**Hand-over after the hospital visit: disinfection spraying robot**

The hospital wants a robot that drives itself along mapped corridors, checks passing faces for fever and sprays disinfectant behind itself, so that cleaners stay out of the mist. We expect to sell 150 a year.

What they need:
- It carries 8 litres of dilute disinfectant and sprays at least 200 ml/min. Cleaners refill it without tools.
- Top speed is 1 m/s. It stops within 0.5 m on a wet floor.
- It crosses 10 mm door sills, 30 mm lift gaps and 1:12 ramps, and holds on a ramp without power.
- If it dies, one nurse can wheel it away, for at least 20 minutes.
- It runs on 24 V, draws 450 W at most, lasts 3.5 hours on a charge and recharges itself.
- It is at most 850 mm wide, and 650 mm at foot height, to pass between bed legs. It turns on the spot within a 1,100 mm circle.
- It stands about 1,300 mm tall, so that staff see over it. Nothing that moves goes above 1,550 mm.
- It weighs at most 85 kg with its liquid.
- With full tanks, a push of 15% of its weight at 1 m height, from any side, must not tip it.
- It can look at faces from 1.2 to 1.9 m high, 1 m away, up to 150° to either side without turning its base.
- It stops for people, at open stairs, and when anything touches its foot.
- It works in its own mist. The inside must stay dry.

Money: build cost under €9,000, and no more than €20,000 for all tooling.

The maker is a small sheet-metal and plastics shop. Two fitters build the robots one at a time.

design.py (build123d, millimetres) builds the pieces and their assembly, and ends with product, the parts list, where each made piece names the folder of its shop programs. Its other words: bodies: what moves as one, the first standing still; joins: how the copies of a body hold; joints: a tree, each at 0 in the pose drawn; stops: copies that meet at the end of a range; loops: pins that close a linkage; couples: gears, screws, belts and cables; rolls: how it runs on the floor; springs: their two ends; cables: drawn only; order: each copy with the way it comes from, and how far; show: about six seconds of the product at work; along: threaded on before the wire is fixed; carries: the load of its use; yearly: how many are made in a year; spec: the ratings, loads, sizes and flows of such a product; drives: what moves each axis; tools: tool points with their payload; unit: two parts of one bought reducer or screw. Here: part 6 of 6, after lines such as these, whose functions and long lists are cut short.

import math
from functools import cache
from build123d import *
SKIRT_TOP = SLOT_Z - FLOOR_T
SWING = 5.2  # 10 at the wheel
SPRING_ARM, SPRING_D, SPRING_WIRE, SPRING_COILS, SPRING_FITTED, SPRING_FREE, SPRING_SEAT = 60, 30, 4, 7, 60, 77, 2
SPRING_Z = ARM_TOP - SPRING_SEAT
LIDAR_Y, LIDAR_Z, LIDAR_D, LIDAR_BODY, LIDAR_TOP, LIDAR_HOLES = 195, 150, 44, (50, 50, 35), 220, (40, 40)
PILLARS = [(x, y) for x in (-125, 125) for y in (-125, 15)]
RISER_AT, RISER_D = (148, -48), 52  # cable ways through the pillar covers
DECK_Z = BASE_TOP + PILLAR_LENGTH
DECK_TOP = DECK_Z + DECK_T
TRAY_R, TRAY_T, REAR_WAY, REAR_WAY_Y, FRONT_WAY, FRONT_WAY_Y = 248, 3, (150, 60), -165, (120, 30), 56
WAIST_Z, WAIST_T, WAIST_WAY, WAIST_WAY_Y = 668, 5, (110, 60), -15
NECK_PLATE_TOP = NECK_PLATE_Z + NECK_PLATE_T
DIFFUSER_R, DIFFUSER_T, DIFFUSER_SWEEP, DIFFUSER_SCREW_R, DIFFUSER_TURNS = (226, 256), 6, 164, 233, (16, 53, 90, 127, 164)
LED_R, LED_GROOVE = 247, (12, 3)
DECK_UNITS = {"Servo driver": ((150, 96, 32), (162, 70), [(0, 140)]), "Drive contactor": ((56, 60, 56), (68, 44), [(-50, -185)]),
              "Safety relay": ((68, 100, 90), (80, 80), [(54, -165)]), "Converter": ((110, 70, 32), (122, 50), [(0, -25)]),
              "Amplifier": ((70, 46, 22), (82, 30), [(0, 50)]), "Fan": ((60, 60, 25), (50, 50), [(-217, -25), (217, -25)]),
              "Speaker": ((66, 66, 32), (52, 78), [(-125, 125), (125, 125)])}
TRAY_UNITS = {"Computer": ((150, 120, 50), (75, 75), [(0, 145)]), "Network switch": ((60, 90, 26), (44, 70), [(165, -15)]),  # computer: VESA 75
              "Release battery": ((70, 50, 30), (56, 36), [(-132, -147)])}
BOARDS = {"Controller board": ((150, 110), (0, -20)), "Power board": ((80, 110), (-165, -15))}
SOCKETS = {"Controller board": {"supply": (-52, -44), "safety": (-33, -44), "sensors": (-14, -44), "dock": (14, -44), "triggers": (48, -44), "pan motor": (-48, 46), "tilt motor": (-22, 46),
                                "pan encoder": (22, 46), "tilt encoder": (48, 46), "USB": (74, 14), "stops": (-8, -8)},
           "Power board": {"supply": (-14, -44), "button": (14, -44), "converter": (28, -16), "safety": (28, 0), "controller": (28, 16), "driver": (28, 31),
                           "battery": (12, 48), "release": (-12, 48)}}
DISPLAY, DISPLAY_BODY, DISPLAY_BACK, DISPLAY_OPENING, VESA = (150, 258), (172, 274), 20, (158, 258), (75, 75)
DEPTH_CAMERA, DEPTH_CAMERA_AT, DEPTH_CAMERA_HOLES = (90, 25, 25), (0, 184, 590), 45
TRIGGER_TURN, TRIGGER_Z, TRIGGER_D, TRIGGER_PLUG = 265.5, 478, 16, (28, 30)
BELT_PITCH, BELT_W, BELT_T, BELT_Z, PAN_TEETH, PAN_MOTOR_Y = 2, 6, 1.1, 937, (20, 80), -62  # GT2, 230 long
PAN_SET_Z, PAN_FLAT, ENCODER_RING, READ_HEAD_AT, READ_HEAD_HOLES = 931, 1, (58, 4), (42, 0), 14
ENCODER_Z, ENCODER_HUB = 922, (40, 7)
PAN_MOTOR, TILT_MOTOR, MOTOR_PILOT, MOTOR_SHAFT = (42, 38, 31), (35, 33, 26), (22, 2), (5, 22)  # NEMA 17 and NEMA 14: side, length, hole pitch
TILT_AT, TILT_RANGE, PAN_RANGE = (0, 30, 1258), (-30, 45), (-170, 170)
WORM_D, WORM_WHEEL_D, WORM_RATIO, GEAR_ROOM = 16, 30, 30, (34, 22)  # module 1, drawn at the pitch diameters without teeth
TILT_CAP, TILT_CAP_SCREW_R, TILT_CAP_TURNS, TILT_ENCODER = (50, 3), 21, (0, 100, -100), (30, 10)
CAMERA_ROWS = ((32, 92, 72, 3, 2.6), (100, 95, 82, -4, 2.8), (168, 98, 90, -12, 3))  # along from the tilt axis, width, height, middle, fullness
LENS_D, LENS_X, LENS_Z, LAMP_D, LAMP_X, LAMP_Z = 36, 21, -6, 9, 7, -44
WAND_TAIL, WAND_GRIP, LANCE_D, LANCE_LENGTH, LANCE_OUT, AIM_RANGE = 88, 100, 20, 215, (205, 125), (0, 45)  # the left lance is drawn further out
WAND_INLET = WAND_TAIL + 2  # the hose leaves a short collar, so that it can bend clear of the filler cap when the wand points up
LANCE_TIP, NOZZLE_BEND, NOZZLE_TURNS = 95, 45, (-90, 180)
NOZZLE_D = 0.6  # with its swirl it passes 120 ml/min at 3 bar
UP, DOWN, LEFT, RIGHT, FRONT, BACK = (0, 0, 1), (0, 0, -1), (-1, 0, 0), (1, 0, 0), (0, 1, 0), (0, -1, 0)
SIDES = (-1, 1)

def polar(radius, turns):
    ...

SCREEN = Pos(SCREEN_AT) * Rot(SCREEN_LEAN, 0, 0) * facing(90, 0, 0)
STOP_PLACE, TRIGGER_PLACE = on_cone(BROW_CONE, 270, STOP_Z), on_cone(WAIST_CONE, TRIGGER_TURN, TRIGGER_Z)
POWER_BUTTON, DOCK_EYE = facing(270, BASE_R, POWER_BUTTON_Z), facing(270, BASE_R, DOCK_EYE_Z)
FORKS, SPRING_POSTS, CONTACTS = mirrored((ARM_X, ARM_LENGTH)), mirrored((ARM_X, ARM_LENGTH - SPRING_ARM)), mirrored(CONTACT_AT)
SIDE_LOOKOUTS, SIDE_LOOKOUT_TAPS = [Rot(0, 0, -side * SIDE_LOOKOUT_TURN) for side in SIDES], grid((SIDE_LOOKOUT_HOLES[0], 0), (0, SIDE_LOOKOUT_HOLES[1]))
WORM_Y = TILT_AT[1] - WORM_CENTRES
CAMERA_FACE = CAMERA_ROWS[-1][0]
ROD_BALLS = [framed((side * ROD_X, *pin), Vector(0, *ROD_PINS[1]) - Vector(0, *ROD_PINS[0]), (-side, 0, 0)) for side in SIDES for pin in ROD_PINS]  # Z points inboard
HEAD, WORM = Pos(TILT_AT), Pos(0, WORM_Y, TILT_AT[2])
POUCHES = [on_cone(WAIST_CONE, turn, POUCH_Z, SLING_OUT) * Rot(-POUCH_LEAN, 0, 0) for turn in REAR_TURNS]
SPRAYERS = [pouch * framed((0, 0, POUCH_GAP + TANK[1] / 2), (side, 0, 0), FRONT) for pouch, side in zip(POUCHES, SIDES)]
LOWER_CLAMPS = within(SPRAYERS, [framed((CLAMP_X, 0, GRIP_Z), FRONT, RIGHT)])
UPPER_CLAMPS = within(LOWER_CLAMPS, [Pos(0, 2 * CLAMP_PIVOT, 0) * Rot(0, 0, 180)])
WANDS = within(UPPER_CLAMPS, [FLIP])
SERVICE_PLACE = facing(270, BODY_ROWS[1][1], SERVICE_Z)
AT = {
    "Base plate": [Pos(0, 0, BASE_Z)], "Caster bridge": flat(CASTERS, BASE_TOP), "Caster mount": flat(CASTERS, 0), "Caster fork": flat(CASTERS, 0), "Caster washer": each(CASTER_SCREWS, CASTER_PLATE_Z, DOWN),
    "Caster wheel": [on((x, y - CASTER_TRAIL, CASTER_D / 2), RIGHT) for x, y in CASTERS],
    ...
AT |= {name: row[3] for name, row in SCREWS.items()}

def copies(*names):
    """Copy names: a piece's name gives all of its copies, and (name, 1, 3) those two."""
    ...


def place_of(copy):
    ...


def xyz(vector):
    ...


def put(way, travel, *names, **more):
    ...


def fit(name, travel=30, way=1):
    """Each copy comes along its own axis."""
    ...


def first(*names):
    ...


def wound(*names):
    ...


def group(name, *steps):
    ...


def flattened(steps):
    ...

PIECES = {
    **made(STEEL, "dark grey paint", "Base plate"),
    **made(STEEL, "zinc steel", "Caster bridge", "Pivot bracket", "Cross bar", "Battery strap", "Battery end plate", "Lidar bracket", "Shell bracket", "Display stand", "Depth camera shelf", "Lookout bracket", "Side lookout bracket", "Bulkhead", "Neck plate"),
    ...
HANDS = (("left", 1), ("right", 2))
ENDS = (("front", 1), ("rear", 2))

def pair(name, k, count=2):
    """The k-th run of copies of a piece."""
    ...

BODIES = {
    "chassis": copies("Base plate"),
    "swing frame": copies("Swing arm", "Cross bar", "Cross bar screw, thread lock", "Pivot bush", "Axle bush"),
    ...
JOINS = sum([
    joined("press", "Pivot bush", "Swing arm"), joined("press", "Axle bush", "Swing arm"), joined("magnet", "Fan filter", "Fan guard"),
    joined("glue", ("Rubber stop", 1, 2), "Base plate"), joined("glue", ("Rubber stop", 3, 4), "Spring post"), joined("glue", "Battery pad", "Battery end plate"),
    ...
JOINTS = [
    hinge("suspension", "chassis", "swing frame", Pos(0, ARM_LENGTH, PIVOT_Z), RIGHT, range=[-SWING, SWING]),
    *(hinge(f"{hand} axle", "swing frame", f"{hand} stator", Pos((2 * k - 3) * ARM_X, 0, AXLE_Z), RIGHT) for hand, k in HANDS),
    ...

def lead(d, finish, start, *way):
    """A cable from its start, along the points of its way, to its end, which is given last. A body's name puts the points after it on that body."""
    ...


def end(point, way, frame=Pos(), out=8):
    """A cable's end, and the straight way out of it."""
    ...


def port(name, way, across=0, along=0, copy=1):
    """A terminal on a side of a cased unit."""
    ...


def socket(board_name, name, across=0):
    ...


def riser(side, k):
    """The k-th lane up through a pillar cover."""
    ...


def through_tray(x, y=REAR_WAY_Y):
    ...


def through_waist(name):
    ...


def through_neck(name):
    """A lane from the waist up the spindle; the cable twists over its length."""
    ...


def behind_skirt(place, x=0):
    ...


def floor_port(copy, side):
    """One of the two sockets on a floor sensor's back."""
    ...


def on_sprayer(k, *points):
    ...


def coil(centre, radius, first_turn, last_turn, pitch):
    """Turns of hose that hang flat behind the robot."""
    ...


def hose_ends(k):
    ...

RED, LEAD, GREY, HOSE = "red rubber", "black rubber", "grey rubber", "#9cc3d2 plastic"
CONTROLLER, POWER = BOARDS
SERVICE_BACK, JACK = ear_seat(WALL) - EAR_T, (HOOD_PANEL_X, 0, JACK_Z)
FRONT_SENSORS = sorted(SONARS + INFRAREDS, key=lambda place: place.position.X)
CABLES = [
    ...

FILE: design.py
    # 12 V
    lead(5, LEAD, port("Converter", FRONT, -42), (-44, 48, 280), through_tray(-48, FRONT_WAY_Y), port("Computer", BACK, -48)),
    lead(4, LEAD, port("Converter", BACK, 45), (56, -92, 290), (64, -120, 350), through_tray(66, -150), (95, -135, 445), (140, -105, 435), port("Network switch", BACK, -15)),
    lead(3, LEAD, port("Converter", UP, 0, 15), (0, 15, 290), port("Amplifier", UP, 0, -8)),
    *(lead(3, LEAD, port("Converter", (side, 0, 0), 26), (side * 110, 10, 246), (side * 160, 5, 246), port("Fan", (-side, 0, 0), 24, copy=k)) for (_, k), side in zip(HANDS, SIDES)),
    lead(3, LEAD, port("Converter", RIGHT, 32), (110, 30, 262), (200, 70, 275), end((*polar(LED_R, [DIFFUSER_TURNS[0] + 6])[0], DECK_Z), UP, out=14)),
    lead(3, "green rubber", port("Converter", RIGHT, -25), (100, -68, 250), (123, -104, 262), end((*PILLARS[2], DECK_TOP + 8), UP)),  # ties the frame to ground by a ring lug under this screw
    # computer
    lead(4, GREY, port("Servo driver", BACK, 44), (46, 60, 275), through_tray(44, FRONT_WAY_Y), port("Computer", BACK, 44)),
    lead(3, GREY, port("Amplifier", UP, -30), through_tray(-32, FRONT_WAY_Y), port("Computer", BACK, -32)),
    *(lead(3, GREY, port("Amplifier", UP, side * 15), (side * 45, 80, 300), (side * 105, 120, 295), port("Speaker", UP, copy=k)) for (_, k), side in zip(HANDS, SIDES)),
    lead(4, GREY, end((*SOCKETS[CONTROLLER]["USB"], 8), RIGHT, AT[CONTROLLER][0]), (102, 12, 432), (68, 42, 440), port("Computer", BACK, 60)),
    lead(5, "blue rubber", port("Computer", RIGHT, -30), (130, 100, 430), (150, 65, 422), port("Network switch", FRONT, -15)),

    lead(4, LEAD, port("Computer", RIGHT, 20), (108, 165, 470), (95, 180, 575), end((DEPTH_CAMERA[0] / 2, 0, DEPTH_CAMERA[2] / 2), RIGHT, AT["Depth camera"][0])),
    lead(5, LEAD, port("Computer", BACK, 0), (0, 45, 475), through_waist("display"), (0, 20, 762), (0, 80, 758), end((0, -90, -DISPLAY_BACK), DOWN, SCREEN)),
    *(lead(3, LEAD, port("Computer", BACK, side * 14), (side * 9, 30, 490), (side * 24, -100, 600), end((0, 0, -WAIST_T - 3), DOWN, AT["Antenna"][k - 1])) for (_, k), side in zip(HANDS, SIDES)),
    lead(5, "blue rubber", end((14, 0, SERVICE_BACK), DOWN, SERVICE_PLACE), (10, -207, 290), (12, -197, 345), through_tray(18, -186), (48, -184, 445), (100, -160, 470), (155, -118, 450), port("Network switch", BACK, 0)),
    lead(4, LEAD, end((-14, 0, SERVICE_BACK), DOWN, SERVICE_PLACE), (-16, -208, 290), (-15, -198, 345), through_tray(-14, -184), (-40, -160, 505), (-100, -40, 530), (-128, 90, 480), port("Computer", LEFT, -15)),
    lead(5, "blue rubber", end((0, -LIDAR_BODY[1] / 2, 16), BACK, AT["Lidar"][0]), (30, 139, 166), (118, 132, 168), (138, 60, 164), (150, 0, 158), riser(1, 1), (132, -120, 345), (75, -160, 365), through_tray(56, -170), (105, -160, 455), (172, -122, 440), port("Network switch", BACK, 15)),
    # skirt sensors, chained from left to right
    *(lead(3, LEAD, behind_skirt(a, -12), (a.position + b.position) * 0.43 + Vector(0, 0, 32), behind_skirt(b, 12)) for a, b in zip(FRONT_SENSORS, FRONT_SENSORS[1:])),
    lead(3, LEAD, behind_skirt(FRONT_SENSORS[-1], -12), (196, 84, 170), (172, 10, 165), riser(1, 0), (150, -40, 285), (100, -55, 345), (35, -125, 372), through_tray(-6, -150), (-10, -118, 452), (-14, -82, 458), socket(CONTROLLER, "sensors")),
    lead(3, LEAD, behind_skirt(DOCK_EYE), (60, -220, 105), (125, -196, 130), (146, -130, 145), riser(1, 4), (95, -68, 300), (45, -108, 352), through_tray(12, -150), (13, -118, 452), (14, -82, 458), socket(CONTROLLER, "dock")),
    # floor sensors, in two loops
    lead(3, LEAD, floor_port(1, 1), (-30, -246, 88), (30, -246, 88), floor_port(2, -1)),
    lead(3, LEAD, floor_port(2, 1), (72, -232, 86), (100, -208, 84), (144, -166, 74), (140, -112, 68), (113, -62, 64), (112.5, 15, 62), (113, 80, 66), (136, 140, 66), (156, 172, 68), (184, 174, 84), (204, 154, 92), floor_port(4, 1)),
    lead(3, LEAD, floor_port(4, -1), (200, 140, 116), (120, 152, 118), (80, 156, 112), (68, 200, 102), floor_port(6, 1)),
    lead(3, LEAD, floor_port(6, -1), (30, 246, 88), (-30, 246, 88), floor_port(5, 1)),
    lead(3, LEAD, floor_port(5, -1), (-68, 200, 102), (-80, 156, 112), (-120, 152, 118), (-200, 148, 116), floor_port(3, 1)),
    lead(3, LEAD, floor_port(3, -1), (-196, 112, 125), (-170, 70, 165), (-164, -12, 152), [(-RISER_AT[0], RISER_AT[1], z) for z in (SKIRT_TOP - 8, DECK_TOP + 8)], (-140, -56, 305), (-80, -80, 352), (10, -112, 368),
         port("Safety relay", UP, -24, 24)),
    lead(3, LEAD, floor_port(8, -1), (-44, 160, 650), floor_port(7, 1)),
    lead(3, LEAD, floor_port(7, -1), (44, 160, 650), floor_port(9, 1)),
    lead(3, LEAD, floor_port(9, -1), (92, 132, 644), (98, 108, 610), (48, 62, 500), through_tray(28, FRONT_WAY_Y)[::-1], (28, 46, 366), (27, 10, 344), (26, -50, 338), (38, -112, 343), port("Safety relay", UP, -12, 33)),
    # neck and head
    lead(4, LEAD, socket(CONTROLLER, "pan motor"), through_waist("pan motor"), (-30, -50, 850), (-5, -98, 915), (0, -103, 950), end((0, -PAN_MOTOR[0] / 2, NECK_PLATE_TOP + 14), BACK, Pos(0, PAN_MOTOR_Y, 0), 2)),
    lead(3, LEAD, socket(CONTROLLER, "pan encoder"), through_waist("pan encoder"), end((*READ_HEAD_AT, ENCODER_Z), DOWN)),
    lead(4, LEAD, socket(CONTROLLER, "tilt motor"), through_neck("tilt motor"), end((0, WORM_Y - TILT_MOTOR[0] / 2, 1203), BACK, out=3)),
    lead(3, LEAD, socket(CONTROLLER, "tilt encoder"), through_neck("tilt encoder"), (-8, -49, 1204), (-22, -62, 1214), (-26, -52, 1236), (-24, -15, 1252),
         end((-24, TILT_AT[1] - TILT_ENCODER[0] / 2, TILT_AT[2]), BACK)),
    lead(5, LEAD, port("Network switch", LEFT, 0), (85, -15, 470), through_neck("camera"), (1, -49, 1206), (-12, -73, 1205), (0, -94, 1206), (25, -86, 1210), (30, -54, 1238), (27, -10, 1274),
         "camera", end((27, CAMERA_ROWS[0][0], 23), BACK, HEAD)),
    # sprayer leads and hoses
    lead(4, LEAD, socket(CONTROLLER, "triggers"), (40, -110, 478), (-10, -185, 480), end((0, 0, -20), DOWN, TRIGGER_PLACE)),
    lead(3, LEAD, end(JACK, LEFT, SPRAYERS[0], 4), on_sprayer(0, (-149, 0, 224), (-134, 0, 108), (-130, 0, 8)), (-170, -288, 345), (-190, -282, 312), (-204, -284, 328), (-178, -292, 340), (-130, -290, 326),
         (-70, -290, 368), (-32, -282, 432), end((-4, -TRIGGER_PLUG[1] / 2, 13), BACK, TRIGGER_PLACE)),
    lead(3, LEAD, end(JACK, LEFT, SPRAYERS[1], 4), on_sprayer(1, (-149, 0, 224), (-134, 0, 108), (-130, 0, 18)), (176, -296, 376), (154, -298, 366), (142, -302, 384), (158, -306, 398), (172, -310, 382), (140, -308, 360),
         (80, -296, 360), (15, -288, 388), (-14, -280, 436), end((4, -TRIGGER_PLUG[1] / 2, 13), BACK, TRIGGER_PLACE)),
    lead(7, HOSE, hose_ends(0)[0], on_sprayer(0, (136, 0, 272), (160, -2, 272), (172, -6, 236), (168, -14, 180), (158, -38, 152)), (-268, -10, 562), coil((-266, -14, 628), 32, -45, 405, 7.5),
         on_sprayer(0, (118, -66, 290), (125, -30, 358)), hose_ends(0)[1]),
    lead(7, HOSE, hose_ends(1)[0], on_sprayer(1, (118, 30, 286), (70, 62, 282), (0, 66, 270), (-70, 66, 266)), (105, -222, 628), coil((88, -268, 525), 48, 135, 1125, 7.5), (124, -266, 585), (120, -212, 645),
         on_sprayer(1, (-60, 62, 290), (20, 58, 300), (100, 42, 338), (105, 8, 380)), hose_ends(1)[1]),
]

ORDER = flattened([
    first("Base plate"),
    *([group(f"{end} caster", first(("Caster bridge", k)), put(DOWN, 60, ("Caster mount", k), ("Caster fork", k), ("Caster wheel", k)), fit(pair("Caster washer", k, 4), 10), fit(pair("Caster screw", k, 4), 10)),
       {"put": [f"@{end} caster"], "path": [[0, 11, 0], [0, 0, 80]]}] for end, k in ENDS),
    fit("Bridge screw, thread lock"), fit("Pivot bracket", 60), fit("Pivot bracket screw, thread lock", 60), fit(("Rubber stop", 1, 2), 60),
    *([group(f"{hand} drive", first(("Swing arm", k)), fit(pair("Pivot bush", k)), fit(pair("Axle bush", k)),
             put((2 * k - 3, 0, 0), 70, ("Hub stator", k), ("Hub drum", k), ("Hub cover", k), ("Hub flux ring", k), ("Hub magnets", k), ("Hub brake", k), ("Hub brake disc", k), ("Tyre", k), pair("Hub bearing inner ring", k), pair("Hub bearing outer ring", k)),
             put(BACK, 40, ("Torque arm", k)), fit(("Axle cap", k)), fit(pair("Axle cap screw, thread lock", k))), put(UP, 180, f"@{hand} drive"), put((2 * k - 3, 0, 0), 120, ("Pivot pin", k))] for hand, k in HANDS),
    put(UP, 100, "Pivot clip"), *(put(UP, 60, ("Tie rod", k), pair("Tie rod ball", k)) for _, k in HANDS), fit("Tie rod bolt"), fit("Tie rod nut", 20),
    fit("Cross bar", 100), fit("Cross bar screw, thread lock"), fit("Suspension spring", 100),
    *([group(f"{hand} spring post", first(("Spring post", k)), put(DOWN, 50, ("Rubber stop", k + 2))), put(UP, 120, f"@{hand} spring post")] for hand, k in HANDS), fit("Spring post screw, thread lock"),
    *([group(f"{hand} contact", first(("Contact insulator", k)), put(DOWN, 20, ("Charging contact", k)), fit(pair("Contact screw", k))), put(DOWN, 60, f"@{hand} contact")] for hand, k in HANDS), fit("Insulator screw"), fit("Base grommet"),
    put(UP, 120, "Main breaker", "Charge diode"), fit("Breaker nut"), fit(pair("Fuse screw", 1)),
    put(LEFT, 80, ("Mudguard", 1)), put(RIGHT, 80, ("Mudguard", 2)), fit("Mudguard screw"), fit(pair("Floor sensor", 1, 6), 130, -1), fit(pair("Floor sensor screw", 1, 12)),
    *(group(f"{end} end plate", first(("Battery end plate", k)), fit(("Battery pad", k), 20, -1)) for end, k in ENDS),
    group("battery rails", first(("Battery rail", 1)), put(FRONT, 30, "@front end plate"), put(BACK, 30, ("Battery rail", 2)), fit(pair("End plate screw", 1))),
    put(UP, 130, "@battery rails"), fit("Rail screw, thread lock"), fit("Battery strap", 130), fit("Strap screw"),
    group("lidar", first("Lidar bracket"), fit("Lidar"), fit("Lidar screw")), put(UP, 130, "@lidar"), fit("Lidar bracket screw"),
    fit(pair("Pillar", 1, 4), 170), fit(pair("Pillar screw, thread lock", 1, 4)),
    *(group(f"skirt post {k}", first(("Skirt post", k)), fit(pair("Skirt insert", k))) for k in range(1, 9)),
    group("front skirt", first("Front skirt"), *(put(UP, 140, f"@skirt post {k}") for k in range(1, 5)), put(FRONT, 260, "Sensor band"), put(FRONT, 290, ("Bumper cushion", 1)), put(FRONT, 290, ("Bumper switch", 1)),
          fit(pair("Screw boss", 1, 14), 30, -1), fit("Ultrasonic sensor", 30, -1), fit("Infrared sensor", 30, -1), fit(pair("Ear screw", 1, 14))),
    group("rear skirt", first("Rear skirt"), *(put(UP, 140, f"@skirt post {k}") for k in range(5, 9)), put(BACK, 290, ("Bumper cushion", 2)), put(BACK, 290, ("Bumper switch", 2)),
          fit("Power button", 40), fit("Power button nut", 40), fit(pair("Screw boss", 8), 30, -1), fit("Dock sensor", 30, -1), fit(pair("Ear screw", 8))),
    put(FRONT, 290, "@front skirt"), fit(pair("Skirt screw", 1, 4)), fit("Slot floor", 60), fit(pair("Slot floor screw", 1, 4)), fit("Lidar collar", 50), fit("Pillar cover", 50),
    # The battery is changed by these steps backward, with the robot on its wheels and the breaker off
    put(BACK, 410, "Battery"), {"put": ["@rear end plate"], "path": [[0, 0, 30], [0, -110, 0]]}, fit(pair("End plate screw", 2)), put(BACK, 290, "@rear skirt"), fit(pair("Skirt screw", 2, 4)), fit(pair("Slot floor screw", 2, 4)),
    put(FRONT, 290, ("Bumper", 1)), put(BACK, 290, ("Bumper", 2)), fit("Bumper sleeve"), fit("Bumper washer"), fit("Bumper screw"),
    group("deck", first("Upper deck"), fit("Riser grommet"), put(UP, 100, *DECK_UNITS, "Branch fuse", "Precharge resistor"), fit("Deck unit screw"), fit(pair("Fuse screw", 2)), fit("Resistor screw"),
          fit("Fan duct", 100), fit("Fan screw", 50), fit("Fan guard"), put(DOWN, 20, "Light strip"), put(DOWN, 20, "Light diffuser"), fit("Diffuser washer"), fit("Diffuser screw"),
          fit(pair("Pillar", 2, 4), 100), fit(pair("Pillar screw, thread lock", 3, 4)), fit("Lower post", 180), fit(pair("Post screw, thread lock", 1, 4))),
    put(UP, 30, "@deck"), fit(pair("Pillar screw, thread lock", 2, 4)),
    group("tray", first("Electronics tray"), put(UP, 20, "Rear edging", "Front edging"), fit("Standoff", 20, -1), put(UP, 60, *TRAY_UNITS), fit("Tray unit screw"), put(UP, 60, *BOARDS), fit("Board screw"), fit("Shell bracket", 60), fit("Shell bracket screw")),
    put(UP, 280, "@tray"), fit(pair("Pillar screw, thread lock", 4, 4)),
    group("stand", first("Display stand"), fit("Stand nut", 10)), group("bulkhead", first("Bulkhead"), fit("Bulkhead nut")),
    group("lookout", first("Lookout bracket"), fit(("Floor sensor", 7), 40, -1), fit(pair("Floor sensor screw", 7))),
    *(group(f"{hand} lookout", first(("Side lookout bracket", k)), fit(("Floor sensor", 7 + k), 20, -1), fit(pair("Floor sensor screw", 7 + k))) for hand, k in HANDS),
    group("depth camera", first("Depth camera shelf"), fit("Shelf nut", 10), fit("Depth camera", 100), fit("Depth camera screw"), put(FRONT, 90, "@lookout"), fit("Lookout screw")),
    group("waist", first("Waist deck"), fit("Cable membrane"), fit("Trim ring"), fit("Trim screw"), fit("Upper waist tape"), fit("Lower waist tape", 30, -1), fit("Antenna"), put(DOWN, 30, "@depth camera"), fit("Shelf screw"), fit("Upper post", 120), fit(pair("Post screw, thread lock", 3, 4)),
          *(put(Plane(SIDE_LOOKOUTS[k - 1]).y_dir, 110, f"@{hand} lookout") for hand, k in HANDS), fit("Side lookout screw"), put(UP, 300, "@stand"), fit(pair("Stand screw", 1))),
    put(UP, 130, "@waist"), fit(pair("Post screw, thread lock", 2, 4)),
    group("front lug", first("Front lug"), fit(pair("Lug insert", 1))), group("rear lug", first("Rear lug"), fit(pair("Lug insert", 2))),
    group("body front", first("Body front shell"), put(BACK, 200, "@front lug"), put(FRONT, 100, "Sensor window"), put(BACK, 20, "Body seam tape")),
    group("body rear", first("Body rear shell"), put(FRONT, 200, "@rear lug"), fit(pair("Screw boss", 9), 30, -1), fit("Service socket", 40, -1), fit(pair("Ear screw", 9)), fit("Service plug"),
          put(place_of("Stop switch-1").z_dir, 60, "Stop switch", "Stop button"), fit("Stop switch nut", 60), fit("Trigger socket", 40), fit("Trigger socket nut", 40)),
    put(FRONT, 300, "@body front"), put(BACK, 300, "@body rear"), fit("Front shell screw"), fit("Lug screw"), fit(pair("Large side cap", 1)), fit("Small side cap"),
    fit("Display", 100), fit("Display screw"), fit("Display tape"), put(UP, 220, ("Slot nut", 1, 3)), put(UP, 220, ("Slot nut", 2, 4)), put(UP, 260, "@bulkhead"), fit("Bulkhead screw"),
    group("pan drive", first("Pan motor", "Pan rotor"), put(DOWN, 30, "Motor pulley"), fit(("Shaft set screw, thread lock", 1))),
    group("tilt shaft", first("Tilt shaft"), fit("Worm wheel", 60), fit("Worm wheel set screw, thread lock")),
    group("tilt drive", first("Tilt base"), put(DOWN, 60, "Tilt motor", "Tilt rotor"), fit("Tilt motor screw")),
    group("bearing cap", first("Bearing cap"), put(LEFT, 20, ("Tilt bearing inner ring", 2), ("Tilt bearing outer ring", 2))),
    group("tilt unit", first("Tilt post"), put(UP, 30, "Worm bearing inner ring", "Worm bearing outer ring"), put(RIGHT, 50, ("Tilt bearing inner ring", 1), ("Tilt bearing outer ring", 1)),
          put(RIGHT, 70, "@tilt shaft"), put(RIGHT, 40, "@bearing cap"), fit("Bearing cap screw"), put(DOWN, 60, "Worm"), fit("Worm washer"), fit("Worm screw, thread lock"), fit("Worm cap"), fit("Worm cap screw"),
          fit("Tilt seal", 40), put(LEFT, 30, "Tilt encoder", "Tilt encoder hub"), fit("Tilt encoder screw"), put(DOWN, 60, "@tilt drive"), fit("Tilt post screw", 40)),
    group("yoke lid", first("Yoke lid"), fit("Yoke insert"), fit("Lid grommet")),
    group("head", first("Pan spindle"), fit("Moving stop pin"), fit("Cable grip"), fit("Yoke plate"), fit("Spindle screw"), fit("Head spacer"), fit("Spacer screw"), put(UP, 100, "@yoke lid"), put(DOWN, 240, "Yoke tub"), fit("Yoke screw", 40),
          put(UP, 40, "@tilt unit"), fit("Tilt base screw"), put(LEFT, 30, ("Cheek", 1)), put(RIGHT, 30, ("Cheek", 2)), fit("Cheek set screw, thread lock"), put(FRONT, 60, "Camera", "Camera hood", "Lens", "Lamp"), fit("Camera screw", 60)),
    group("neck", first("Pan housing"), put(DOWN, 20, ("Pan bearing inner ring", 1), ("Pan bearing outer ring", 1)), put(UP, 20, ("Pan bearing inner ring", 2), ("Pan bearing outer ring", 2)), fit("Fixed stop pin"),
          put(DOWN, 20, "Neck plate"), fit("Housing screw"), put(UP, 170, "@pan drive"), fit("Pan motor screw"), fit("Neck sleeve", 100), fit("Neck screw"), fit("Neck ring", 100),
          put(UP, 200, "@head"), put(DOWN, 40, "Pan pulley"), fit("Pulley set screw, thread lock"), wound("Pan belt"),  # the endless belt slips over the pulleys with the motor slackened
          put(DOWN, 20, "Pan encoder ring"), fit(("Shaft set screw, thread lock", 2), 15), put(RIGHT, 60, "Pan encoder head"), fit("Encoder head screw", 50)),
    put(UP, 100, "@neck"), fit(pair("Post screw, thread lock", 4, 4)),
    *({"put": copies(("Stand screw", k + 2)), "path": [[0, 0, -16], [0, 12, 0], [side * 160, 0, 0]]} for (_, k), side in zip(HANDS, SIDES)),
    *(group(f"{hand} front rib", first(f"{hand.title()} front rib"), fit(pair("Rib insert", k))) for hand, k in HANDS),
    group("torso front", first("Torso front shell"), put(BACK, 150, "@left front rib"), put(BACK, 150, "@right front rib"), put(BACK, 20, "Torso seam tape"), fit("Release button", 40), fit("Release button nut", 40)),
    group("torso rear", first("Torso rear shell"), put(FRONT, 150, "Left rear rib", "Right rear rib"), fit("Rib dowel"), put(FRONT, 150, "Vent membrane")),
    put(FRONT, 220, "@torso front"), fit("Front rib screw"), put(BACK, 220, "@torso rear"), fit("Rib washer", 150), fit("Rear rib screw", 150), fit("Screen surround"), fit(pair("Large side cap", 2)),
    # The sling is sewn on the bench and buckled on whole; its pieces are listed one by one
    wound("Sling band"), wound("Upper binding", "Lower binding"), put(BACK, 60, "Hem binding", "Rear top binding"), put(BACK, 60, "Closure binding"), fit("Anchor washer"), fit("Sling anchor"), wound("Lower webbing", "Upper webbing"), fit("Webbing tail"), fit(("Buckle", 1, 3)), fit(("Buckle", 2, 4)),
    fit("Pouch wall", 150), fit("Pouch bottom", 200), wound("Pouch binding"),
    *([put(Plane(SPRAYERS[k - 1]).z_dir, 180, *((name, k) for name in ("Sprayer tank", "Sprayer head", "Sprayer pump", "Sprayer switch", "Sprayer trigger", "Filler cap"))),
       wound(("Clamp liner", k)), {"put": copies(("Clamp cap", k)), "path": [xyz(Plane(LOWER_CLAMPS[k - 1]).y_dir * -16), xyz(Plane(POUCHES[k - 1]).z_dir * 120)]},
       put(Plane(LOWER_CLAMPS[k - 1]).y_dir, 40, ("Clamp body", k)), fit(pair("Clamp screw", k), 60),
       group(f"{hand} wand", first(("Wand grip", k), ("Wand lance", k), ("Nozzle", k)), wound(("Clamp liner", k + 2)), put(Plane(UPPER_CLAMPS[k - 1]).y_dir, 40, ("Clamp body", k + 2)),
             put(-Plane(UPPER_CLAMPS[k - 1]).y_dir, 40, ("Clamp cap", k + 2)), fit(pair("Clamp screw", k + 2), 50)),
       put(Plane(LOWER_CLAMPS[k - 1]).y_dir, 40, f"@{hand} wand")] for hand, k in HANDS),
    fit("Aim bolt", 35), fit("Aim washer"), fit("Aim nut"), fit("Trigger plug"),
    *({"put": copies(("Fan filter", k)), "path": [[0, 0, -12], [side * 100, 0, 0]]} for (_, k), side in zip(HANDS, SIDES)),
])

product = {
    "name": "Hospital disinfection spraying robot",
    "yearly": 150,
    "pieces": PIECES,
    "bodies": BODIES,
    "joins": JOINS,
    "joints": JOINTS,
    "stops": [stop for hand, k in HANDS for stop in (
        {"joint": "suspension", "at": SWING, "between": copies(("Swing arm", k), ("Rubber stop", k))}, {"joint": "suspension", "at": -SWING, "between": copies(("Swing arm", k), ("Rubber stop", k + 2))},
        *({"joint": f"{hand} wand aim", "at": end, "between": copies(("Clamp body", k + 2, k))} for end in AIM_RANGE))],
    "loops": [{"between": [f"{hand} tie rod", f"{hand} stator"], "at": xyz(ROD_BALLS[2 * k - 2].position), "axis": list(RIGHT)} for hand, k in HANDS],
    "couples": [{"follows": "pan rotor", "drive": "pan", "between": copies("Motor pulley", "Pan pulley"), "belt": "Pan belt-1"},
                {"follows": "tilt rotor", "drive": "tilt", "ratio": WORM_RATIO, "between": copies("Worm", "Worm wheel"), "unit": True}],
    "drives": [*({"joint": f"{hand} wheel", "by": copies(("Hub stator", k), ("Hub magnets", k)), "rated": 5, "peak": 10, "speed": 720, "brake": True} for hand, k in HANDS),
               {"joint": "pan", "by": copies("Pan motor", "Pan rotor"), "rated": 1, "peak": 1.5, "speed": 60},
               {"joint": "tilt", "by": copies("Tilt motor", "Tilt rotor"), "rated": 1.5, "peak": 2, "speed": 40}],
    "tools": [{"on": "Camera-1", "at": xyz((HEAD * Pos(0, CAMERA_FACE, LENS_Z)).position), "payload_kg": 0}],
    "rolls": {"along": list(FRONT), "wheels": [*([f"{hand} wheel", f"Tyre-{k}"] for hand, k in HANDS), *([f"{end} caster wheel", f"Caster wheel-{k}"] for end, k in ENDS)]},
    "springs": [{"copy": f"Suspension spring-{k}", "from": ["swing frame", [*SPRING_POSTS[k - 1], SPRING_Z]], "to": ["chassis", [*SPRING_POSTS[k - 1], SPRING_Z + SPRING_FITTED]]} for hand, k in HANDS],
    "cables": CABLES,
    "order": ORDER,
    "show": [{"move": {"left wand aim": 35, "right wand aim": 35}, "seconds": 1}, {"move": {"roll": 400, "pan": 100, "tilt": 25}, "seconds": 2},
             {"move": {"roll": 800, "pan": -100, "tilt": -20}, "seconds": 2.5}, {"move": {"roll": 1000, "pan": 0, "tilt": 0}, "seconds": 1.5},
             {"move": {"suspension": -SWING}, "seconds": 0.3}, {"move": {"suspension": 0}, "seconds": 0.3}],
    "carries": [{"on": [f"Sprayer tank-{k}"], "newtons": 40} for _, k in HANDS],  # 4 litres each
    "spec": {"grams": 59000, "size": [None, None, 1300], "volts": 24, "watts": 450, "run_hours": 3.5,
             # The liquid is a dilute disinfectant
             "flows": [{"of": "water", "bar": 3, "in": xyz((wand * Pos(0, 0, 2 - WAND_INLET)).position), "out": xyz((nozzle * Rot(-NOZZLE_BEND, 0, 0) * Pos(0, 0, 43)).position), "bore": NOZZLE_D}
                       for wand, nozzle in zip(WANDS, AT["Nozzle"])]},
}
